Electricians, panel builders and vehicle fitters join insulated terminals to stranded wire all day, one terminal at a time and often in a cramped cabinet. An under-pressed joint looks sound and fails later in service. They need one-hand ratchet crimping pliers that take the red, blue and yellow sizes without changing any parts.

The tool must hold a terminal lightly while the wire is pushed in. It must then refuse to reopen until the crimp is complete, and open by itself afterwards. The user must be able to break off a stroke that has gone wrong. A service technician must be able to take up wear with ordinary hand tools, and the setting must not drift in use.

The tool lives in workshops and vans, among dust, oily hands and occasional damp. Terminals follow DIN 46237 and DIN 46245.

The maker is a hand-tool firm with presses, machining, heat treatment, grinding and assembly. Its suppliers offer forgings, castings, powder metal, mouldings, extrusions, springs, fasteners and coatings.

| Target or limit | Red | Blue | Yellow |
|---|---|---|---|
| Wire, mm² | 0.5–1 | 1.5–2.5 | 4–6 |
| Wire barrel height after crimping, ±0.1 mm | 2.1 | 2.6 | 3.65 |
| Insulation sleeve height after crimping, mm | 2.8 | 3.4 | 4.0 |
| Width pressed, mm | 5.6 | 6 | 8.2 |
| Force on terminal, N | 1,500 | 2,200 | 3,500 |

| Target or limit | Value |
|---|---|
| Yearly volume | 20,000 |
| Hand force for any crimp, at mid-grip | 350 N at most |
| Single overload on a yellow terminal, no lasting stretch | 10,000 N |
| Length | 250 mm at most |
| Mass | 500 g at most |
| Room for a yellow terminal, fully open | 7.5 mm at least |
| Room for it when first held | 6 mm at least |
| Span over the middle of the open grips | 90 mm at most |
| Life | 10,000 crimps |

The designer's answer:

**Where the nests go, and why a plain lever fails**

The yellow crimp needs 3,500 N and the red one 1,500 N, so I put yellow nearest the pivot. With centres at 17.7, 27.7 and 35.7 mm, the jaw torques are 62, 61 and 54 Nm, almost equal. With yellow at the tip the torque would be 125 Nm. The price is a wide jaw angle, because the yellow nest gains little height per degree.

I first try a plain lever. The jaws reach 42 mm in front of the pivot, and the middle of a 100 mm grip lies 50 mm from the tool's end. In a 250 mm tool that leaves a lever of 158 mm. At 350 N it gives 55 Nm, or 3,100 N at the yellow nest, which is too little even without friction.

So I use a toggle. The moving jaw turns on a 7 mm main pin and has a tail 39 mm behind it. The moving handle is pinned to that tail. A 23 mm link runs from a knee pin in the handle, 17 mm from the tail pin, to an anchor in the fixed frame. Squeezing straightens handle and link and drives the tail away from the frame.

The yellow crimp needs 3,500 × 17.7 / 38.9 = 1.6 kN along the toggle. When the jaw tips meet, the knee is 18° short of straight, so the link's lever about the tail pin is 17 × sin 18° = 5.3 mm. Mid-grip is 79 mm from that pin, which gives 107 N. The hand's own push on the tail works against the jaw and adds about 7%, so I expect some 115 N before friction.

**What fixes the crimp height**

Either the toggle's end position or the jaws themselves can set the height. The toggle's end would carry the play of four pins into every crimp, so I let lands at the jaw tips meet. The toggle then drives the tail 0.6° further, which is 0.42 mm at the tips. That takes up play and preloads the jaws.

The stroke ends when the link's heel meets a ground butt on the jaw's tail, 8° before dead centre. Greased pins have a friction angle of about 3 to 5°, so the knee starts back by itself and an opening spring finishes the job. Run dry, it may stick.

Opening ends at 15.7°, when the far end of the moving jaw's heel meets a pad on the fixed jaw, 17 mm along from the main pin. Both faces can stay as cast, because an error there turns the jaw less than it would near the pin. The yellow nest is then 3.65 + 17.7 × sin 15.7° = 8.4 mm high.

**Keeping the user honest**

The knee turns about 81° over the stroke, far more than the jaw, so the ratchet goes there. Thirteen teeth at 4.85° lie on the link around the knee pin, and the pawl sits in the moving handle. Its square nose is 4.7 mm long, but only about 4.4 mm separates its pivot from the tooth roots. It therefore trails in one direction and wedges if the motion reverses. Beyond either end of the teeth the link's rim drops to about 16.4 mm radius or less, which leaves some 5.4 mm or more, and a light spring centres the pawl there.

The first click leaves 6.5 mm at the yellow barrel. The last tooth passes about 2° of knee before the stop, when the lands already press on each other. A tab on the pawl lifts the nose out in mid-stroke, and a stud limits the lift to 17°.

**Taking up wear**

The link's anchor is an eccentric with 0.4 mm throw. A disc with 11 notches fits its square in four ways, giving 44 settings and steps of at most 0.06 mm. An M3 screw stands in one notch and clamps the disc. A window in the grip reaches both, and a screwdriver turns the eccentric.

**Frame and handles**

Solid steel handles would be simple, but filling the 6.2 mm gap between the tangs adds 98 × 10.4 × 6.2 mm³ of steel, about 50 g a handle. The total would pass 500 g. I use pairs of 2.5 mm plates instead, with the jaws, link and pawl between them. Frame and handle plates are stamped from C45, reamed, hardened to about 45 HRC and honed. They have one thickness and round corners, with holes well inside the edge.

The jaws change thickness from under 4 mm in their webs to 10 mm at the yellow nest, so stamping is out, and milling them whole would turn most of a bar into chips. I have them investment cast in 42CrMo4, with stock on the nests, bores and butt. They are then milled, hardened to about 46 HRC and ground.

The fixed jaw hangs on two rivets. At the 10,000 N overload the large one carries 10,000 × 29.7 / 27.3 = 10.9 kN. Its 5.5 mm shank in double shear sees 229 MPa. Hardened 42CrMo4 would be stronger but would split when its head is set. Drawn 23MnB4 wire, left soft, yields at about 260 MPa in shear if ordered with 450 MPa tensile yield.

The main pin takes the crimp force and the tail force together, 14.1 kN at overload. It bears on the two plates with 14,100 / (7 × 5) = 403 MPa. The eyes around it have only 4.5 to 4.6 mm of wall, and I estimate local peaks near 1,070 MPa against a yield of about 1,250.

The main pin, the two 5 mm toggle pins and the eccentric are turned from 42CrMo4, hardened and ground to 0.03 mm of play. The link is two 3 mm C45 leaves, blanked, broached and hardened, because one 6 mm piece is harder to blank cleanly. The pawl is small and intricate, so it is metal injection moulded.

Shoulder rivets and studs are cold headed, and the springs are coiled from 1.1 and 0.45 mm wire. The grips are polypropylene, moulded over a long side core, and snap onto the tangs. I buy the crescent rings and the lock screw.

**Putting it together**

1. Set rivets and studs in one handle plate and stand the greased toggle pins in it.
2. Add the moving jaw, link leaves, pawl and pawl spring, close with the second plate and fit the rings.
3. Set spacers and stud in the back frame plate, then add main pin, fixed jaw and eccentric.
4. Lay the moving group over the pins and hook on the opening spring.
5. Add the front plate, set the jaw rivets and fit the remaining rings.
6. Push on the grips, turn the eccentric until the jaws are preloaded as the pawl clears, then fit disc and screw.

**Check against the brief**

| Target | Verdict |
|---|---|
| Three wire ranges, no parts changed | Met: three fixed nests |
| Barrel heights | To be tested on DIN 46237 and DIN 46245 terminals; cut to 2.1, 2.6 and 3.65 mm, estimated 2.10, 2.62 and 3.69 mm under load |
| Sleeve heights | To be tested; cut to 2.8, 3.4 and 4.0 mm |
| Widths pressed | Met: punches 5.6, 6 and 8.2 mm wide |
| Terminal forces within 350 N by hand | To be tested; about 115 N for yellow before friction, estimated 190 N at worst |
| 10,000 N overload | To be tested; large rivet 229 of 260 MPa, pin eyes about 1,070 of 1,250 MPa |
| 250 mm length | Met: 223 mm |
| 500 g mass | To be weighed; estimated 436 g |
| 7.5 mm open, 6 mm first held | Met: 8.4 and 6.5 mm at the nest's centre |
| 90 mm span | Missed: about 100 mm at mid-grip |
| 10,000 crimps | To be tested |
| 20,000 a year | Processes chosen for it; tooling, capacity and cost still to be worked out |
| Light hold on the terminal, no early reopening, release, self-opening | To be tested on greased tools |
| Wear adjustment | Met: 44 clamped settings, up to about 0.5 mm of take-up at the anchor, with a screwdriver and a 2.5 mm hex key; the screw in its notch stops drift |

The span follows from the jaw angle that yellow needs; a small hand must start near the guards, since the grip ends stand about 141 mm apart. Before release, the knee pin must move away from the tail pin and toward the anchor, so that the handle swings less for the same jaw angle and the span comes within 90 mm. That will use up some of the room between the estimated 190 N and the 350 N allowed. With 21 mm to the tail pin and 19 mm to the anchor, I work out a span of about 88 mm. But the link's heel would then reach some 20 mm from the knee pin, close beside the place where the pawl needs a rim of 16.4 mm to swing back, and the pawl's rivet would sit only about 3 mm from the edge of the handle plate. So heel, teeth, pawl, handle plate and grip have to be laid out anew together. The model doesn't have this change yet: its knee pin is still 17 mm from the tail pin. A full 350 N squeeze on an oversize part can exceed 10,000 N near the end of the stroke; it would stretch the large rivet from about 11,400 N and the pin eyes from about 11,700 N. This is still open: I have to work out the highest force such a squeeze gives, then widen the eyes and thicken the rivet to suit. A red terminal that demanded 3,500 N would finish about 0.19 mm high. The link leaves have 0.2 mm of end play, slightly less than their likely thickness scatter, so some will need pairing by thickness. Nothing is sealed, so the pins and teeth depend on their grease. Blackened steel also rusts once its oil film is gone. Service in dust and damp is therefore unproven, and a greasing interval has to be set by trials in both.

design.py (build123d, millimetres) builds the pieces and their assembly, and ends with product, the parts list, where each made piece names the folder of its shop programs. Its other words: bodies: what moves as one, the first standing still; joins: how the copies of a body hold; joints: a tree, each at 0 in the pose drawn; flexible: thin and springy; stops: copies that meet at the end of a range; loops: pins that close a linkage; springs: their two ends; order: each copy with the way it comes from, and how far; show: about six seconds of the product at work; stands: false if it is held, hung or bolted down; yearly: how many are made in a year; spec: the ratings, loads, sizes and flows of such a product.

FILE: design.py
"""Ratchet crimping pliers for insulated terminals of 0.5 to 6 mm2."""
from math import acos, atan2, cos, degrees, dist, hypot, pi, radians, sin, sqrt, tan

from build123d import *


def polar(start, length, angle):
    return start[0] + length * cos(radians(angle)), start[1] + length * sin(radians(angle))


def heading(start, end):
    return degrees(atan2(end[1] - start[1], end[0] - start[0]))


def included(a, b, opposite):
    return degrees(acos((a * a + b * b - opposite * opposite) / (2 * a * b)))


def in_grip(guard, side, points):
    return [(guard[0] + u, guard[1] + side * v, *rest) for u, v, *rest in points]


def faired(rows):
    """The rows of a loft with every corner between them cut."""
    return [[a + (b - a) * t for a, b in zip(*pair)] for pair in zip(rows, rows[1:]) for t in (0.25, 0.75)]


# Places count from the main pin, with the jaws touching and the handles parallel. Corners are (x, y, radius).
# Stack
PLATE_T, GAP, WEB_T = 2.5, 6.2, 3.8
LEAF_T, LUG_T = 3, 2
FACE, JAW_T = GAP / 2 + PLATE_T, GAP - 0.1  # the back mirrors the front
PLAY, SLIP = 0.03, 0.1  # on a pin's diameter: ground, not ground
GRIP_TIGHT = 0.04  # a side: a push fit, which only steadies the grip

# Pins and rivets
MAIN_D, PIN_L, CHAMFER, RING_PLAY = 7, 14.6, 0.2, 0.05
MAIN_RING, GROOVE_Z = (8.8, 6, 0.8), FACE + RING_PLAY  # crescent ring for a 7 mm shaft: outside, groove, thickness
TOGGLE_D, TOGGLE_RING = 5, (6.4, 4, 0.6)  # crescent ring for a 5 mm shaft
LARGE_RIVET, LARGE_AT, SMALL_RIVET, SMALL_AT = (5.5, 7.4), (-15.3, 15), (4, 6), (12, 20)  # (shank, countersink), place
SHOULDER_RIVET, STUD, HEAD_H = (4.4, 3, 4.5), (2.6, 2, 3), 0.7  # (shoulder, ends, heads)
JOURNAL_D, THROW_D, THROW = 8, 6, 0.4  # eccentric: its tip is a toggle pin's
SQUARE, SQUARE_PLAY, SQUARE_R, SQUARE_L = 6, 0.05, 0.7, PIN_L / 2 - FACE  # it carries the disc
DRIVER_W, DRIVER_DEPTH = 1.5, 1.2  # a screwdriver's slot in the square, in line with the throw
ECCENTRIC_STEPS = [  # d, offset, from z, to z
    (JOURNAL_D - PLAY, 0, -FACE, -GAP / 2), (THROW_D - PLAY, THROW, -GAP / 2, LEAF_T), (TOGGLE_D - PLAY, 0, LEAF_T, PIN_L / 2)]
DISC_D, DISC_T, NOTCHES, NOTCH_W, NOTCH_R = 17, 1, 11, 3.1, 8.2  # on the square's four flats they give 44 settings
SCREW_D, SCREW_PITCH, SCREW_L, SCREW_HEAD_D, SCREW_HEAD_H, SCREW_KEY = 3, 0.5, 4, 5.5, 3, 2.5  # ISO 4762

# Toggle: the link's heel meets the butt of the jaw's tail SHORT degrees before the three pins lie in line, at any setting.
# That is outside their friction angle, 3 to 5 degrees with the grease that pins and teeth get in assembly
PIVOT, TAIL, BUTT = (0, 0), (32.5, -21.5), 6.5
CRANK_L, LINK_L, CRANK_ANGLE, SHORT, SPREAD = 17, 23, 56, 8, 1.5  # the shut handles diverge by SPREAD
OVERTRAVEL = 0.6  # as set, the tail goes so many degrees on after the tips meet: it takes up the play and preloads the jaws
KNEE = polar(TAIL, CRANK_L, CRANK_ANGLE)
SHUT_TAIL, LINK_ANGLE = polar(PIVOT, hypot(*TAIL), heading(PIVOT, TAIL) - OVERTRAVEL), CRANK_ANGLE - SPREAD + SHORT
LINK_TOP = polar(polar(SHUT_TAIL, CRANK_L, LINK_ANGLE - SHORT), LINK_L, LINK_ANGLE)
SETTING = LINK_ANGLE - 75  # from here the throw takes the link 0.3 back or 0.5 on
ECCENTRIC_AT = polar(LINK_TOP, -THROW, SETTING)
SCREW_AT = polar(ECCENTRIC_AT, -NOTCH_R, SETTING)  # beside the link
JAW_OPEN = 5.5
JAW_WIDE, HEEL_R, PAD_FROM = 15.7, 8, 17  # only the far end of the moving jaw's heel meets the fixed jaw, well after the pawl clears the teeth

# Nests for insulated terminals to DIN 46237 and DIN 46245: x, width, shut height on the barrel and on the sleeve
NESTS = [(-35.7, 5.6, 2.1, 2.8), (-27.7, 6, 2.6, 3.4), (-17.7, 8.2, 3.65, 4)]
CROWN_Y, ROOF_Y, PUNCH_SAG, ROOT_FILLET, RELIEF_W = -0.8, 0.9, 0.4, 0.6, 2
NEST_SAG, NEST_R, NEST_PLAY, NEST_FLARE = 0.7, 1.1, 0.4, 0.1
NOSE_X, DIE_X, STEP_X, THROAT_X, DIE_H, EDGE_R = -42, -41.4, -23.4, -11.8, 7, 0.4
LAND_X = NESTS[0][0] - NESTS[0][1] / 2  # in front of it the jaws meet
DIE_BLOCKS = [(DIE_X, STEP_X, 9), (STEP_X, THROAT_X, 10)]  # from x, to x, thickness
INDEX_W, INDEX_TOP, INDEX_DEPTH = 2.2, 3.8, 0.3  # a groove marks each nest's centre

# Jaws
HEEL_STOP = polar(PIVOT, HEEL_R, 90 + JAW_WIDE)
SHANK = [(-5, 8.8, 4), (*polar(HEEL_STOP, PAD_FROM, JAW_WIDE), 2), (*polar(HEEL_STOP, 22, JAW_WIDE), 2), (19.5, 26.4, 3), (-9.4, 26.4, 12)]
FIXED_JAW = [(NOSE_X, 11.7, 3), (NOSE_X, -1, 0.5), (THROAT_X, -1, 0.5), (THROAT_X, 4.6, 1), *SHANK]
FIXED_DIE = [(DIE_X, 0, 0), (THROAT_X, 0, 0), (THROAT_X, 4.3, 0), (-18.5, 6.6, 3), (DIE_X, 6.6, 0.8)]
RECESS, RECESS_DEPTH = [(-42.5, 9.2, 0.8), (-24.3, 9.2, 1), (-24.3, 17.8, 1.2)], 1.3
HEEL = [(20, HEEL_R, 1.5), (-HEEL_R, HEEL_R, 6.4), (-HEEL_R, 0, 1.5)]
BOSS = [(NOSE_X, 0, 0.5), (NOSE_X, -14.8, 2.5), (-6.6, -14.8, 2.8), (-6.6, -9, 1.8), (14, -9, 3), (17.5, -2, 3), *HEEL]
WEB = [(-41, -13, 0.5), (-40, -14.2, 0.5), (-12.6, -28.2, 14), (38, -28.2, 6.5), (38, -15, 6.4), (28.5, -14, 3), (21, -6.2, 3), (13, 4, 2), (-4, -4, 2)]
POCKETS = [  # the jaw's thickness there, depth, corners
    (JAW_T, 0.3, [(-41.2, -7.9, 2), (-41.2, -13.9, 2), (-7.5, -13.9, 2), (-7.5, -7.9, 2)]),
    (WEB_T, 0.7, [(-20.5, -15.7, 0.8), (-8.8, -21.1, 7), (9.2, -19.1, 0.9), (9.2, -17.2, 0.9), (-7.6, -17.3, 5), (-10.8, -15.7, 3)]),
    (WEB_T, 0.7, [(-35.2, -15.7, 0.8), (-11.4, -27.3, 12), (16.2, -24.1, 0.9), (16.2, -22.2, 0.9), (-9.8, -22.4, 7), (-23.6, -15.7, 3)])]
TAIL_BOSS_D = 13.8

# Ratchet and springs
TEETH, CLICK, TOOTH_STEP, TIP_R, ROOT_R, TOOTH_R, CLEAR_R = 13, 4, 4.85, 18.05, 17.25, 0.3, 16.4  # tip and root before rounding
PAWL_REACH, PAWL_ANGLE, NOSE_L, NOSE_W, HUB_D = 21.8, -12, 4.7, 3, 7.2
TAB_L, TAB_W, TAB_ANGLE, PAWL_LIFT = 10.5, 2.2, 59, 17
PAWL_BIAS = -2  # the free pawl leans to the opening side, where it drags less, but so little that the first tooth still tips it over
PAWL_AT, PAWL_EYE, PAWL_EYE_D, LUG_W = polar(KNEE, PAWL_REACH, PAWL_ANGLE), polar(PIVOT, 5.6, -PAWL_BIAS), 1.5, 3.6
HANDLE_STUD = polar(PAWL_AT, 20, PAWL_ANGLE)
JAW_EYE, JAW_EYE_D, FRAME_STUD = (21, -10.8), 2.2, (48, 25.5)
OPENING_SPRING, PAWL_SPRING = (5.8, 1.1), (4, 0.45)  # outside, wire

# Grips: u runs back from the guard, v outward from the inner face
FIXED_GUARD, MOVING_GUARD = (47.5, 0.5), (44.5, -5.5)
GUARD_T, FLARE_L, CHEEK_HALF, CORNER_R, DRAFT, CORE_TAPER = 3.5, 30, 10, 3, 1.5, 0.01
GRIP_ROWS = faired(faired([  # u, v from, v to, half thickness, radius of the back
    (GUARD_T - 1, 0, 36.5, 10.5, 4), (GUARD_T + 2, 0, 28.5, 10.5, 5.5), (13, 0, 20.5, 10, 7.5), (24, 0, 17.5, 9.5, 8.5), (45, 0, 19, 10, 9.5),
    (80, 0, 19, 11.5, 11), (110, 0, 17, 11, 10.5), (127, 0, 14.5, 9, 8.5), (132.5, 0.5, 12, 6.5, 6), (134, 5, 7, 1, 0.5)]))
BORE_ROWS = [  # u, v from, v to, half height, chamfer
    (-30, 1.8, 14.7, 7.9, 1.7), (20, 2.4, 14.1, 7.4, 1.6), (88, 3.1, 13.4, 6.8, 1.1), (118, 3.4, 12.4, 6.5, 0.9), (130, 3.8, 8.5, 4, 0.9)]
SLOT_END, SLOT_W, MARK_AT, MARK_D, MARK_DEPTH = 88.5, 8, 122, 10, 0.4
RIB_FROM, RIB_V, RIB_W, RAMP_L, WINDOW_PLAY = 72, 8, 1.6, 3, 0.8
PIN_ROOM = [(9.5, 15.5, 3), (2, 27, 2), (-4, 27.2, 1), (-5, 35, 0), (BORE_ROWS[0][0], 36, 0)]  # for the pins' ends; a ledge stays at each cheek's root
CATCH_U, CATCH_L, CATCH_W, CATCH_H, CATCH_PLAY = 112, 4.4, 2.4, 1.2, 0.3  # a barb in the back flank drops into an eye in the tang
CATCH_EYE = (CATCH_L + 2 * CATCH_PLAY, CATCH_W + 2 * CATCH_PLAY, 0.5)  # length, width, corner
FIXED_GRIP = {"flare": (0.5, 0.5), "throat": 20, "back": -1, "windows": [(ECCENTRIC_AT, DISC_D), (SCREW_AT, SCREW_HEAD_D)],
              "cheek": [(1, 0.9, 0), (1, 31, 0), (-27, 26, 4.8), (-18.4, 12.4, 12), (-15.6, 2.6, 3.5)]}
MOVING_GRIP = {"flare": (-1, -1.5), "throat": 28, "back": 1, "windows": [],
               "cheek": [(1, -0.5, 0), (1, 31.4, 0), (-26, 22, 9.5), (-11, -0.2, 4)]}
MID = max(row[3] for row in GRIP_ROWS)

# Plates: their tangs follow the taper of the grips' bores
TANG = ([(u, v0 - GRIP_TIGHT, r) for (u, v0, *_), r in zip(BORE_ROWS[1:4], (2, 0, 2))]
        + [(u, v1 + GRIP_TIGHT, r) for (u, _, v1, *_), r in zip(BORE_ROWS[3:0:-1], (2, 10, 10))])
TANG_RIVETS = [(47, 8.5), (68, 8.5)]  # behind them the tang springs over the grip's barb
FRAME = [(49.5, 29, 3), (44, 29, 4), (38, 27, 6), (-9.4, 27, 12), (-23.7, 20.6, 5), (-23.7, 9.9, 3.5), (-9.1, 4.9, 4.5), (-8.5, -8.1, 8),
         (28.2, -8.1, 4), (29.5, 5, 7), (42, 5, 12), (50, 0.8, 4), (62, 0.8, 3), *in_grip(FIXED_GUARD, 1, TANG), (56, 19.5, 15)]
HANDLE = [(18.8, -29.5, 8), (35.6, 0.8, 8), (53.5, 0.8, 2), *in_grip(MOVING_GUARD, -1, [(27, 2.5, 2), *TANG[1:]]), (53, -24.5, 15), (45, -29.5, 8)]
FRAME_RIVETS, HANDLE_RIVETS = in_grip(FIXED_GUARD, 1, TANG_RIVETS), [PAWL_AT, *in_grip(MOVING_GUARD, -1, TANG_RIVETS)]
FRAME_CATCH, HANDLE_CATCH = (in_grip(guard, side, [(CATCH_U, RIB_V)])[0] for guard, side in ((FIXED_GUARD, 1), (MOVING_GUARD, -1)))


def linkage(jaw):
    """With the jaw so many degrees open: the tail pin, the knee, the handle's swing and the link's heading."""
    tail = polar(PIVOT, hypot(*TAIL), heading(PIVOT, TAIL) + jaw)
    crank = heading(tail, LINK_TOP) - included(CRANK_L, dist(tail, LINK_TOP), LINK_L)
    knee = polar(tail, CRANK_L, crank)
    return tail, knee, crank - CRANK_ANGLE, heading(knee, LINK_TOP)


# The pawl's square nose is too long to swing through the teeth: it trails over them either way, and wedges if they turn back
tail, knee, swing, link_angle = linkage(JAW_OPEN)
CORNER = (NOSE_L - TOOTH_R, NOSE_W / 2 - TOOTH_R)  # the centre of the nose's rounded corner
NOSE_R, SEAT_R, RIDE_R = hypot(*CORNER), ROOT_R + 1.5 * TOOTH_R, TIP_R + 0.7 * TOOTH_R
PAWL_TILT, PAWL_RIDE = (included(PAWL_REACH, NOSE_R, r) + heading(PIVOT, CORNER) for r in (SEAT_R, RIDE_R))  # in a gap, on a tip
LIFTED = PAWL_ANGLE + PAWL_TILT + PAWL_LIFT
PAWL_STOP = polar(polar(PAWL_AT, -CORNER[0], LIFTED), (NOSE_W + STUD[0]) / 2, LIFTED - 90)  # a stud ends the tab's travel
FIRST_TOOTH = swing + PAWL_ANGLE - included(PAWL_REACH, SEAT_R, NOSE_R) - (CLICK - 0.5) * TOOTH_STEP - link_angle
SECTOR = [(*polar(PIVOT, CLEAR_R, FIRST_TOOTH - 1), TOOTH_R),
          *[(*polar(PIVOT, ROOT_R if k % 2 else TIP_R, FIRST_TOOTH + k * TOOTH_STEP / 2), TOOTH_R) for k in range(2 * TEETH - 1)]]
BUTT_ANGLE = -LINK_ANGLE - OVERTRAVEL
LINK_HEEL = polar(polar(PIVOT, -CRANK_L, -SHORT), BUTT, BUTT_ANGLE)
LINK = [(-6, 6, 5), (*polar(LINK_HEEL, 8.5, BUTT_ANGLE + 90), 1.5), (*polar(LINK_HEEL, 2.6, BUTT_ANGLE - 90), 1), *SECTOR,
        (*polar(PIVOT, 12, FIRST_TOOTH + (TEETH + 2) * TOOTH_STEP), 3), (LINK_L + 6, -4.8, 5.8), (LINK_L + 6, 6, 5.8)]

# Holes: place, diameter, countersink
FRAME_HOLES = [(PIVOT, MAIN_D, 0), (LARGE_AT, *LARGE_RIVET), (SMALL_AT, *SMALL_RIVET), (FRAME_STUD, STUD[1], 0),
               *[(at, SHOULDER_RIVET[1], 0) for at in FRAME_RIVETS]]
FRONT_HOLES = FRAME_HOLES + [(ECCENTRIC_AT, TOGGLE_D, 0)]
BACK_HOLES = FRAME_HOLES + [(ECCENTRIC_AT, JOURNAL_D, 0)]
HANDLE_HOLES = [(TAIL, TOGGLE_D, 0), (KNEE, TOGGLE_D, 0), (HANDLE_STUD, STUD[1], 0), (PAWL_STOP, STUD[1], 0),
                *[(at, SHOULDER_RIVET[1], 0) for at in HANDLE_RIVETS]]
FIXED_JAW_HOLES, MOVING_JAW_HOLES = [(LARGE_AT, LARGE_RIVET[0]), (SMALL_AT, SMALL_RIVET[0])], [(PIVOT, MAIN_D), (TAIL, TOGGLE_D)]
LINK_HOLES, PAWL_HOLES = [(PIVOT, TOGGLE_D), ((LINK_L, 0), THROW_D)], [(PIVOT, SHOULDER_RIVET[0] + SLIP), (PAWL_EYE, PAWL_EYE_D)]

on_frame = Pos(Z=MID)
on_jaw = on_frame * Rot(Z=JAW_OPEN)
on_handle = on_frame * Pos(tail) * Rot(Z=swing) * Pos(TAIL).inverse()
on_link = on_frame * Pos(knee) * Rot(Z=link_angle)
on_pawl = on_handle * Pos(PAWL_AT) * Rot(Z=PAWL_ANGLE + PAWL_TILT)
on_eccentric = on_frame * Pos(ECCENTRIC_AT) * Rot(Z=SETTING)


def spot(place, point):
    return (place * Pos(point)).position


def hooked(spring, eye, eye_d, lug_t, stud):
    """The ends of a tension spring whose loops bear in a lug's eye and behind a stud."""
    way, loop_r = (stud - eye).normalized(), spring[0] / 2 - spring[1]
    sag = loop_r - sqrt(loop_r ** 2 - lug_t ** 2 / 4)
    return eye + way * ((eye_d - spring[1]) / 2 - sag), stud + way * (STUD[0] + spring[1]) / 2


OPENING_ENDS = hooked(OPENING_SPRING, spot(on_jaw, JAW_EYE), JAW_EYE_D, LUG_T, spot(on_frame, FRAME_STUD))
PAWL_ENDS = hooked(PAWL_SPRING, spot(on_pawl, PAWL_EYE), PAWL_EYE_D, LUG_T, spot(on_handle, HANDLE_STUD))


def outline(corners):
    with BuildSketch() as shape:
        Polygon(*[corner[:2] for corner in corners], align=None)
        for x, y, radius in corners:
            if radius:
                fillet(shape.vertices().sort_by_distance((x, y))[0], radius)
    return shape.sketch


def both_sides(corners):
    """The outline through these corners and their images below the middle plane."""
    return outline(corners + [(a, -z, r) for a, z, r in reversed(corners) if z])


def pad(corners, thick, edge_r=EDGE_R):
    with BuildPart() as part:
        extrude(outline(corners), thick / 2, both=True)
        fillet(part.edges().filter_by(Plane.XY), edge_r)
    return part.part


def plate(corners, holes, catch, side=1):
    with BuildPart() as part:
        extrude(outline(corners), PLATE_T / 2, both=True)
        for at, d, sink in holes:
            with Locations(Plane((*at, side * PLATE_T / 2), z_dir=(0, 0, side))):
                if sink:
                    CounterSinkHole(d / 2, sink / 2, counter_sink_angle=90)
                else:
                    Hole(d / 2)
        with BuildSketch(Pos(catch)):
            RectangleRounded(*CATCH_EYE)
        extrude(amount=PLATE_T, both=True, mode=Mode.SUBTRACT)
    return part.part


def make_front_plate():
    return plate(FRAME, FRONT_HOLES, FRAME_CATCH)


def make_back_plate():
    return plate(FRAME, BACK_HOLES + [(SCREW_AT, SCREW_D, 0)], FRAME_CATCH, -1)


def make_handle_plate():
    return plate(HANDLE, HANDLE_HOLES, HANDLE_CATCH)


def lands(nest):
    """For the sleeve land in front and the barrel land behind: its side, the punch's crown and the trough's floor."""
    barrel, sleeve = nest[2:]
    middle = CROWN_Y - sleeve / 2
    return [(side, middle + high / 2, middle - high / 2) for side, high in ((1, sleeve), (-1, barrel))]


def punch(x, width, crown):
    left, right = (x - width / 2, crown - PUNCH_SAG), (x + width / 2, crown - PUNCH_SAG)
    with BuildSketch() as shape:
        with BuildLine():
            ThreePointArc(left, (x, crown), right)
            Polyline(right, (right[0], ROOF_Y), (left[0], ROOF_Y), left)
        make_face()
    return shape.sketch


def trough(x, width, floor):
    left, right = (x - width / 2 - NEST_PLAY, floor + NEST_SAG), (x + width / 2 + NEST_PLAY, floor + NEST_SAG)
    with BuildSketch() as shape:
        with BuildLine():
            ThreePointArc(left, (x, floor), right)
            Polyline(right, (right[0] + NEST_FLARE, ROOF_Y), (left[0] - NEST_FLARE, ROOF_Y), left)
        make_face()
        fillet(shape.vertices().group_by(Axis.Y)[0], NEST_R)
    return shape.sketch


def make_fixed_jaw(stock=0):
    """With stock: the casting, whose punches are still to be finished and which has no holes."""
    with BuildPart() as jaw:
        add(pad(FIXED_JAW, GAP))
        for x0, x1, thick in DIE_BLOCKS:
            with BuildSketch():
                add(outline(FIXED_DIE))
                with Locations((x0, 0)):
                    Rectangle(x1 - x0, DIE_H, align=Align.MIN, mode=Mode.INTERSECT)
            extrude(amount=thick / 2, both=True)
        with BuildSketch():  # behind the tip's land the face stands back
            Polygon((NOSE_X - 1, -2), (0, -2), (0, ROOF_Y), (LAND_X, ROOF_Y), (LAND_X, 0), (NOSE_X - 1, 0), align=None)
        extrude(amount=FACE, both=True, mode=Mode.SUBTRACT)
        for nest in NESTS:
            x, width = nest[:2]
            half = next(thick for x0, x1, thick in DIE_BLOCKS if x0 < x < x1) / 2
            for side, crown, _ in lands(nest):
                with BuildSketch(Plane.XY.offset(side * RELIEF_W / 2)):
                    add(punch(x, width, crown - stock))
                extrude(amount=side * (half - RELIEF_W / 2))
            with BuildSketch(Plane((x, 0, half))):
                SlotOverall(2 * INDEX_TOP, INDEX_W, rotation=90)
            extrude(amount=-INDEX_DEPTH, mode=Mode.SUBTRACT)
        roof = jaw.faces().filter_by_position(Axis.Y, ROOF_Y - 0.01, ROOF_Y + 0.01)
        fillet(roof.edges().filter_by(Edge.is_interior), ROOT_FILLET)
        with Locations((0, 0, GAP / 2), (0, 0, -GAP / 2)):
            add(pad(RECESS, 2 * RECESS_DEPTH), mode=Mode.SUBTRACT)
        for at, d in [] if stock else FIXED_JAW_HOLES:
            with Locations(at):
                Hole(d / 2)
    return jaw.part

def make_moving_jaw(stock=0):
    """With stock: the casting, whose troughs and butt are still to be finished and which has no bores."""
    with BuildPart() as jaw:
        add([pad(BOSS, JAW_T), pad(WEB, WEB_T)])
        with Locations(TAIL):
            Cylinder(TAIL_BOSS_D / 2, JAW_T)
        if not stock:
            split(bisect_by=Plane.YZ.offset(TAIL[0] + BUTT), keep=Keep.BOTTOM)
        for x0, x1, thick in DIE_BLOCKS:
            with Locations((x0, 0)):
                Box(x1 - x0, DIE_H, thick, align=(Align.MIN, Align.MAX, Align.CENTER))
        for nest in NESTS:
            for side, _, floor in lands(nest):
                extrude(trough(nest[0], nest[1] - 2 * stock, floor + stock), side * FACE, mode=Mode.SUBTRACT)
        with BuildSketch():  # lead-in from the tip's land to the first trough
            add(outline([(LAND_X - 2.5, 0, 0), (LAND_X - 0.5, 0, 1.2), (LAND_X - 0.1, -2, 0), (LAND_X, 1, 0)]))
        extrude(amount=FACE, both=True, mode=Mode.SUBTRACT)
        for thick, depth, corners in POCKETS:
            with Locations((0, 0, thick / 2), (0, 0, -thick / 2)):
                add(pad(corners, 2 * depth, depth / 2), mode=Mode.SUBTRACT)
        for side in (1, -1):
            with BuildSketch(Plane.XY.offset(side * LUG_T / 2)):  # thin lug for the spring's loop
                SlotCenterPoint(polar(JAW_EYE, 3, heading(JAW_EYE, FRAME_STUD)), JAW_EYE, OPENING_SPRING[0])
            extrude(amount=side * WEB_T, mode=Mode.SUBTRACT)
        for at, d in [(JAW_EYE, JAW_EYE_D)] + ([] if stock else MOVING_JAW_HOLES):
            with Locations(at):
                Hole(d / 2)
    return jaw.part


def make_link_leaf():
    with BuildPart() as leaf:
        extrude(outline(LINK), LEAF_T / 2, both=True)
        for at, d in LINK_HOLES:
            with Locations(at):
                Hole(d / 2)
    return leaf.part


def make_pawl():
    with BuildPart() as pawl:
        with BuildSketch():  # hub and nose are as wide as the link
            Circle(HUB_D / 2)
            RectangleRounded(NOSE_L, NOSE_W, TOOTH_R, align=(Align.MAX, Align.CENTER))
        extrude(amount=LEAF_T, both=True)
        for end, width, thick in ((polar(PIVOT, TAB_L, TAB_ANGLE), TAB_W, LEAF_T), (PAWL_EYE, LUG_W, LUG_T)):
            with BuildSketch():
                SlotCenterPoint(Vector(end) / 2, end, width)
            extrude(amount=thick / 2, both=True)
        for at, d in PAWL_HOLES:
            with Locations(at):
                Hole(d / 2)
    return pawl.part


def turned(half):
    """A round piece whose ends are alike, from the corners (r, z) of its upper half."""
    with BuildPart() as part:
        with BuildSketch(Plane.XZ):
            add(both_sides([(r, z, 0) for r, z in [*half, (0, half[-1][1])]]))
        revolve(axis=Axis.Z)
    return part.part


def grooved_pin(d, ring):
    r, floor, top, end = (d - PLAY) / 2, ring[1] / 2, GROOVE_Z + ring[2] + RING_PLAY, PIN_L / 2
    return turned([(r, GROOVE_Z), (floor, GROOVE_Z), (floor, top), (r, top), (r, end - CHAMFER), (r - CHAMFER, end)])


def make_main_pin():
    return grooved_pin(MAIN_D, MAIN_RING)


def make_toggle_pin():
    return grooved_pin(TOGGLE_D, TOGGLE_RING)


def shouldered(shoulder, end, head):
    return turned([(shoulder / 2, GAP / 2), (end / 2, GAP / 2), (end / 2, FACE), (head / 2, FACE), (head / 2 - CHAMFER, FACE + HEAD_H)])


def make_spring_stud():
    return shouldered(*STUD)


def make_shoulder_rivet():
    return shouldered(*SHOULDER_RIVET)


def rivet_head(d, sink):
    rim = sink / 2 - CHAMFER
    return [(d / 2, FACE - (sink - d) / 2), (rim, FACE - CHAMFER), (rim, FACE), (rim - CHAMFER, FACE + CHAMFER)]


def make_large_rivet():
    return turned(rivet_head(*LARGE_RIVET))


def make_small_rivet():
    return turned(rivet_head(*SMALL_RIVET))


def make_eccentric():
    with BuildPart() as pin:
        split(make_toggle_pin(), Plane.XY)
        for d, x, z0, z1 in ECCENTRIC_STEPS[:2]:
            with BuildSketch(Plane((x, 0, z0))):
                Circle(d / 2)
            extrude(amount=z1 - z0)
        with BuildSketch(Plane.XY.offset(-FACE)):
            RectangleRounded(SQUARE - SQUARE_PLAY, SQUARE - SQUARE_PLAY, SQUARE_R)
        extrude(amount=-SQUARE_L)
        with Locations((0, 0, -PIN_L / 2)):
            Box(JOURNAL_D, DRIVER_W, 2 * DRIVER_DEPTH, mode=Mode.SUBTRACT)
    return pin.part


def make_setting_disc():
    with BuildPart() as disc:
        with BuildSketch():
            Circle(DISC_D / 2)
            with PolarLocations(DISC_D / 2, NOTCHES, start_angle=180):
                SlotCenterToCenter(DISC_D - 2 * NOTCH_R, NOTCH_W, mode=Mode.SUBTRACT)
            RectangleRounded(SQUARE, SQUARE, SQUARE_R, mode=Mode.SUBTRACT)
        extrude(amount=DISC_T)
    return disc.part


def coil(spring, ends):
    with BuildPart() as part:
        with BuildSketch():
            Circle(spring[0] / 2)
            Circle(spring[0] / 2 - spring[1], mode=Mode.SUBTRACT)
        extrude(amount=(ends[1] - ends[0]).length)
    return part.part


def make_opening_spring():
    return coil(OPENING_SPRING, OPENING_ENDS)


def make_pawl_spring():
    return coil(PAWL_SPRING, PAWL_ENDS)


def crescent(outside, groove, thick):
    with BuildPart() as ring:
        with BuildSketch():
            Circle(outside / 2)
            Circle(groove / 2, mode=Mode.SUBTRACT)
            Polygon(PIVOT, polar(PIVOT, 2 * outside, -130), polar(PIVOT, 2 * outside, -30), align=None, mode=Mode.SUBTRACT)
        extrude(amount=thick)
        fillet(ring.edges().filter_by(Axis.Z).sort_by(Axis.Y)[:4], EDGE_R)
    return ring.part


def make_main_ring():
    return crescent(*MAIN_RING)


def make_toggle_ring():
    return crescent(*TOGGLE_RING)


def make_lock_screw():
    with BuildPart() as screw:
        Cylinder(SCREW_HEAD_D / 2, SCREW_HEAD_H, align=(Align.CENTER, Align.CENTER, Align.MIN))
        Cylinder(SCREW_D / 2, SCREW_L, align=(Align.CENTER, Align.CENTER, Align.MAX))
        with BuildSketch(Plane.XY.offset(SCREW_HEAD_H)):
            RegularPolygon(SCREW_KEY / 2, 6, major_radius=False)
        extrude(amount=-SCREW_HEAD_H / 2, mode=Mode.SUBTRACT)
    return screw.part


def grip_body(grip):
    """The grip's outside: two cheeks, the guard, the sleeve and the windows in its back flank."""
    sections = []
    for u, v0, v1, half, back_r in GRIP_ROWS:
        fade, lean = (1 + cos(pi * min(u / FLARE_L, 1))) / 2, half * tan(radians(DRAFT))
        inner, back = v0 + grip["flare"][0] * fade, v1 + grip["flare"][1] * fade
        sections.append(Plane.YZ.offset(u) * both_sides([(inner, 0, 0), (inner + lean, half, min(CORNER_R, back_r)), (back - lean, half, back_r), (back, 0, 0)]))
    with BuildPart() as cheek:
        extrude(outline(grip["cheek"]), CHEEK_HALF, taper=DRAFT)
        fillet(cheek.edges().group_by(Axis.Z)[-1].sort_by(Axis.X)[:-1], CORNER_R)
        mirror(about=Plane.XY)
    with BuildPart() as body:
        extrude(sections[0], -GRIP_ROWS[0][0])
        fillet(body.edges().group_by(Axis.X)[0], EDGE_R)
        loft(sections)
        add(cheek.part)
        barb, stop = CATCH_U + CATCH_L / 2, BORE_ROWS[3][0] + CATCH_PLAY
        with BuildSketch(Plane.XY.offset(grip["back"] * (FACE - CATCH_H - CATCH_PLAY))):  # behind the barb and over disc and screw
            with Locations(((barb + stop) / 2, RIB_V)):
                Rectangle(stop - barb, CATCH_W + 1)
            for at, d in grip["windows"]:
                with Locations(Vector(at) - Vector(FIXED_GUARD)):
                    Circle(d / 2 + WINDOW_PLAY)
        extrude(amount=grip["back"] * MID, taper=-DRAFT, mode=Mode.SUBTRACT)
    return body.part


def opening(corners, half):
    """A gap of that outline, half so high at its rear end and drafted toward the front."""
    front, rear = BORE_ROWS[0][0], max(corner[0] for corner in corners)
    with BuildPart() as gap:
        extrude(outline([(front, -6, 0), (rear, -4, 0), *corners]), MID, both=True)
        with BuildSketch(Plane.XZ):
            add(both_sides([(front, half + (rear - front) * CORE_TAPER, 0), (rear, half, 0.6)]))
        extrude(amount=40, both=True, mode=Mode.INTERSECT)
    return gap.part


def grip_core(grip):
    """The room for the steel, which tapers toward the grip's end."""
    front, throat, end = BORE_ROWS[0][0], grip["throat"], BORE_ROWS[-1][0]
    with BuildPart() as core:
        for u, v0, v1, half, bevel in BORE_ROWS:
            with BuildSketch(Plane.YZ.offset(u)):
                add(both_sides([(v0, half, 1), (v1 - bevel, half, 1), (v1, half - bevel, 0)]))
        loft(ruled=True)
        add(opening([(SLOT_END, 6, 0), (front, 6, 0)], SLOT_W / 2))
        add(opening([(throat, 12, 0), (20, 14.4, 0), (9.5, 19.3, 10), (2, 29, 2), (0, 29.2, 0), (0, 36, 0), (front, 37, 0)], FACE + 0.2))
        add(opening(PIN_ROOM, PIN_L / 2 + 0.3))
        ribs = [(side, RIB_W, RIB_FROM, FACE - GRIP_TIGHT) for side in (1, -1)]  # they steady the tangs behind the rear rivet
        barb = (grip["back"], CATCH_W, CATCH_U - CATCH_L / 2, FACE - CATCH_H)  # beyond its window it runs on as the tang's stop
        for side, width, foot, crest in [*ribs, barb]:
            with BuildSketch(Plane.XZ.offset(-RIB_V)):
                Polygon(*[(u, side * z) for u, z in ((foot - RAMP_L, crest + 2 * CATCH_H), (foot + RAMP_L, crest), (end, crest), (end, MID))], align=None)
            extrude(amount=width / 2, both=True, mode=Mode.SUBTRACT)
    return core.part


def grip_mark():
    """The pin that leaves a shallow round on the inner face."""
    with BuildPart() as pin:
        with BuildSketch(Plane((MARK_AT, MARK_DEPTH, 0), z_dir=(0, -1, 0))):
            Circle(MARK_D / 2)
        extrude(amount=35)
    return pin.part


def sleeve(grip):
    with BuildPart() as part:
        add(grip_body(grip))
        add([grip_core(grip), grip_mark()], mode=Mode.SUBTRACT)
    return part.part


def make_fixed_grip():
    return sleeve(FIXED_GRIP)


def make_moving_grip():
    return sleeve(MOVING_GRIP)


def along(ends):
    return Plane(ends[0], x_dir=(0, 0, 1), z_dir=ends[1] - ends[0]).location


if __name__ == "__main__":
    handle_plate, link_leaf, toggle_pin, stud = make_handle_plate(), make_link_leaf(), make_toggle_pin(), make_spring_stud()
    rivet, main_ring, toggle_ring = make_shoulder_rivet(), make_main_ring(), make_toggle_ring()
    plate_z = (GAP + PLATE_T) / 2
    assembly = Compound(children=[
        on_frame * Pos(Z=plate_z) * make_front_plate(),  # Front plate-1
        on_frame * Pos(Z=-plate_z) * make_back_plate(),  # Back plate-1
        on_frame * make_fixed_jaw(),  # Fixed jaw-1
        on_jaw * make_moving_jaw(),  # Moving jaw-1
        on_frame * Pos(LARGE_AT) * make_large_rivet(),  # Large rivet-1
        on_frame * Pos(SMALL_AT) * make_small_rivet(),  # Small rivet-1
        on_frame * make_main_pin(),  # Main pin-1
        *[on_frame * Pos(Z=z) * main_ring for z in (GROOVE_Z, -GROOVE_Z - MAIN_RING[2])],  # Main ring
        *[on_handle * Pos(Z=z) * handle_plate for z in (-plate_z, plate_z)],  # Handle plate
        *[on_frame * Pos(at) * rivet for at in FRAME_RIVETS],  # Shoulder rivet
        *[on_handle * Pos(at) * rivet for at in HANDLE_RIVETS],  # Shoulder rivet
        *[on_handle * Pos(at) * toggle_pin for at in (TAIL, KNEE)],  # Toggle pin
        *[on_handle * Pos(*at, z) * toggle_ring for at in (TAIL, KNEE) for z in (GROOVE_Z, -GROOVE_Z - TOGGLE_RING[2])],  # Toggle ring
        on_eccentric * Pos(Z=GROOVE_Z) * toggle_ring,  # Toggle ring-5
        *[on_link * Pos(Z=z) * link_leaf for z in (-LEAF_T / 2, LEAF_T / 2)],  # Link leaf
        on_pawl * make_pawl(),  # Pawl-1
        on_frame * Pos(FRAME_STUD) * stud,  # Spring stud-1
        on_handle * Pos(HANDLE_STUD) * stud,  # Spring stud-2
        on_handle * Pos(PAWL_STOP) * stud,  # Spring stud-3
        along(OPENING_ENDS) * make_opening_spring(),  # Opening spring-1
        along(PAWL_ENDS) * make_pawl_spring(),  # Pawl spring-1
        on_eccentric * make_eccentric(),  # Eccentric-1
        on_eccentric * Pos(Z=-FACE - DISC_T) * make_setting_disc(),  # Setting disc-1
        on_frame * Pos(*SCREW_AT, -FACE - DISC_T) * Rot(X=180) * make_lock_screw(),  # Lock screw-1
        on_frame * Pos(FIXED_GUARD) * make_fixed_grip(),  # Fixed grip-1
        on_handle * Pos(MOVING_GUARD) * Rot(X=180) * make_moving_grip(),  # Moving grip-1
    ])


def made(material, *names, finish="blackened steel", **more):
    return {name: {"folder": name.lower().replace(" ", "_"), "material": material, "finish": finish, **more} for name in names}


def copies(name, *numbers):
    return [f"{name}-{n}" for n in numbers]


def put(*names, way=(0, 0, 1), travel=20):
    return {"put": names, "from": way, "travel": travel}


def hinge(name, on, moves, at, **more):
    return {"name": name, "type": "hinge", "on": on, "moves": moves, "at": at, "axis": [0, 0, 1], **more}


def clip(*names, angle):
    return put(*names, way=(*polar(PIVOT, 1, 100 + angle), 0), travel=10)


SHUT, WIDE = (linkage(jaw)[2] - jaw - swing + JAW_OPEN for jaw in (-OVERTRAVEL, JAW_WIDE))  # the handle's turn on the jaw
FORWARD, CENTRED, BACKWARD = (tilt - PAWL_TILT for tilt in (PAWL_RIDE, PAWL_BIAS, -PAWL_RIDE))  # the pawl's turn: closing, clear of the teeth, opening
UNSCREWED = -360 * (SCREW_L + 1) / SCREW_PITCH
frame_plates, handle_plates = ["Back plate-1", "Front plate-1"], copies("Handle plate", 1, 2)
jaw_rivets, frame_rivets, handle_rivets = ["Large rivet-1", "Small rivet-1"], copies("Shoulder rivet", 1, 2), copies("Shoulder rivet", 3, 4, 5)
toggle_pins, toggle_rings, main_rings = copies("Toggle pin", 1, 2), copies("Toggle ring", 1, 2, 3, 4), copies("Main ring", 1, 2)
handle_studs = copies("Spring stud", 2, 3)
CRIMP_N, PEAK_N, HAND_N = 3500, 10000, 350  # rated at the yellow nest (blue 2200, red 1500), proof load there, by hand
product = {
    "name": "Ratchet crimping pliers", "yearly": 20000, "stands": False,
    "pieces": {
        **made("steel C45", "Front plate", "Back plate", "Handle plate", "Link leaf"),
        **made("alloy steel 42CrMo4", "Fixed jaw", "Moving jaw", "Main pin", "Toggle pin", "Eccentric", "Pawl"),
        **made("bolt steel 23MnB4", "Large rivet", "Small rivet", "Shoulder rivet", set=True),  # heading wire, annealed and drawn, not hardened
        **made("cold-heading steel C10C", "Spring stud", set=True),
        **made("spring steel", "Opening spring", "Pawl spring", "Setting disc"),
        **made("PP", "Fixed grip", "Moving grip", finish="#5c9ff5 plastic"),
        **{name: {"bought": f"crescent retaining ring (circlip) for a {d} mm shaft", "material": "spring steel", "finish": "blackened steel", "flexible": True}
           for name, d in (("Main ring", MAIN_D), ("Toggle ring", TOGGLE_D))},
        "Lock screw": {"bought": f"ISO4762 M{SCREW_D}x{SCREW_L}", "finish": "blackened steel"}},  # set with thread-locking varnish
    # Pins and rings are captive but free to turn; each is listed with the plates that carry it
    "bodies": {"frame": frame_plates, "jaw": ["Moving jaw-1"],
               "handle": [*handle_plates, *handle_rivets, *toggle_pins, *toggle_rings, *handle_studs, "Pawl spring-1", "Moving grip-1"],
               "link": copies("Link leaf", 1, 2), "pawl": ["Pawl-1"], "eccentric": ["Eccentric-1", "Toggle ring-5", "Setting disc-1"], "screw": ["Lock screw-1"]},
    "joins": [*[[rivet, side, "stake"] for rivet in [*jaw_rivets, *frame_rivets, "Spring stud-1"] for side in frame_plates],
              *[[rivet, side, "stake"] for rivet in handle_rivets + handle_studs for side in handle_plates],
              ["Fixed grip-1", "Back plate-1", "snap"], ["Moving grip-1", "Handle plate-1", "snap"]],  # the rings too snap into their grooves
    "joints": [hinge("jaw", "frame", "jaw", spot(on_frame, PIVOT)),
               hinge("squeeze", "jaw", "handle", spot(on_jaw, TAIL), range=[WIDE, SHUT], after={"pawl": PAWL_LIFT}, holds_by=["Pawl-1", "Link leaf-1"]),
               hinge("knee", "handle", "link", spot(on_handle, KNEE)),
               hinge("pawl", "handle", "pawl", spot(on_handle, PAWL_AT), range=[BACKWARD, PAWL_LIFT], after={"squeeze": WIDE}),
               hinge("lock", "frame", "screw", spot(on_frame, SCREW_AT), type="screw", pitch=SCREW_PITCH, range=[UNSCREWED, 0], comes_out=True),
               hinge("setting", "frame", "eccentric", spot(on_frame, ECCENTRIC_AT), holds_by=["Lock screw-1", "Setting disc-1"],
                     after={"lock": UNSCREWED, "pawl": PAWL_LIFT})],  # it is set with the screw out and the ratchet free
    "loops": [{"between": ["link", "eccentric"], "at": spot(on_frame, LINK_TOP), "axis": [0, 0, 1]}],
    "stops": [{"joint": "squeeze", "at": SHUT, "between": ["Link leaf-1", "Moving jaw-1"]},
              {"joint": "squeeze", "at": WIDE, "between": ["Moving jaw-1", "Fixed jaw-1"]},
              {"joint": "pawl", "at": PAWL_LIFT, "between": ["Pawl-1", "Spring stud-3"]}],
    "springs": [{"copy": "Opening spring-1", "from": ["jaw", OPENING_ENDS[0]], "to": ["frame", OPENING_ENDS[1]]},
                {"copy": "Pawl spring-1", "from": ["pawl", PAWL_ENDS[0]], "to": ["handle", PAWL_ENDS[1]]}],

    # Rivets and studs are set in the lower plate, and the pins stand in it, before a spring is hooked on
    "order": [{"group": "moving", "steps": [
                  {"put": ["Handle plate-1"]}, put(*handle_rivets, *handle_studs), put(*toggle_pins), put("Moving jaw-1", "Link leaf-1"),
                  put("Link leaf-2"), put("Pawl-1"), put("Pawl spring-1"), put("Handle plate-2"), clip(*toggle_rings, angle=swing)]},
              {"put": ["Back plate-1"]}, put(*frame_rivets, "Spring stud-1"), put("Main pin-1", "Fixed jaw-1"), put("Eccentric-1", way=(0, 0, -1)),
              put("@moving"), put("Opening spring-1"), put("Front plate-1"), put(*jaw_rivets),
              clip(*main_rings, angle=0), clip("Toggle ring-5", angle=SETTING),
              put("Fixed grip-1", way=(1, 0, 0), travel=150), put("Moving grip-1", way=(*polar(PIVOT, 1, swing), 0), travel=150),
              put("Setting disc-1", way=(0, 0, -1)), put("Lock screw-1", way=(0, 0, -1))],
    "show": [{"move": {"squeeze": squeeze, "pawl": pawl, "setting": 0}, "seconds": seconds, "steady": True} for squeeze, pawl, seconds in [
        (2, FORWARD, 0.2), (SHUT, FORWARD, 2), (SHUT, CENTRED, 0.4),  # crimp, until the pawl drops off the last tooth
        (SHUT - 9, BACKWARD, 0.3), (WIDE, BACKWARD, 1.2), (WIDE, CENTRED, 0.4),  # the spring opens the tool
        (WIDE + 12, FORWARD, 0.5), (0, FORWARD, 0.9), (0, 0, 0.1)]],  # closing until the ratchet holds a terminal
    "spec": {"size": [220, None, None],
             "work": [{"drive": "squeeze", "by": "hand", "out": "jaw", "travel": JAW_WIDE, "newtons": CRIMP_N * -NESTS[-1][0]}],
             "loads": [{"joint": "squeeze", "newtons": HAND_N}, {"joint": "jaw", "newton_metres": PEAK_N * -NESTS[-1][0] / 1000}]},
}
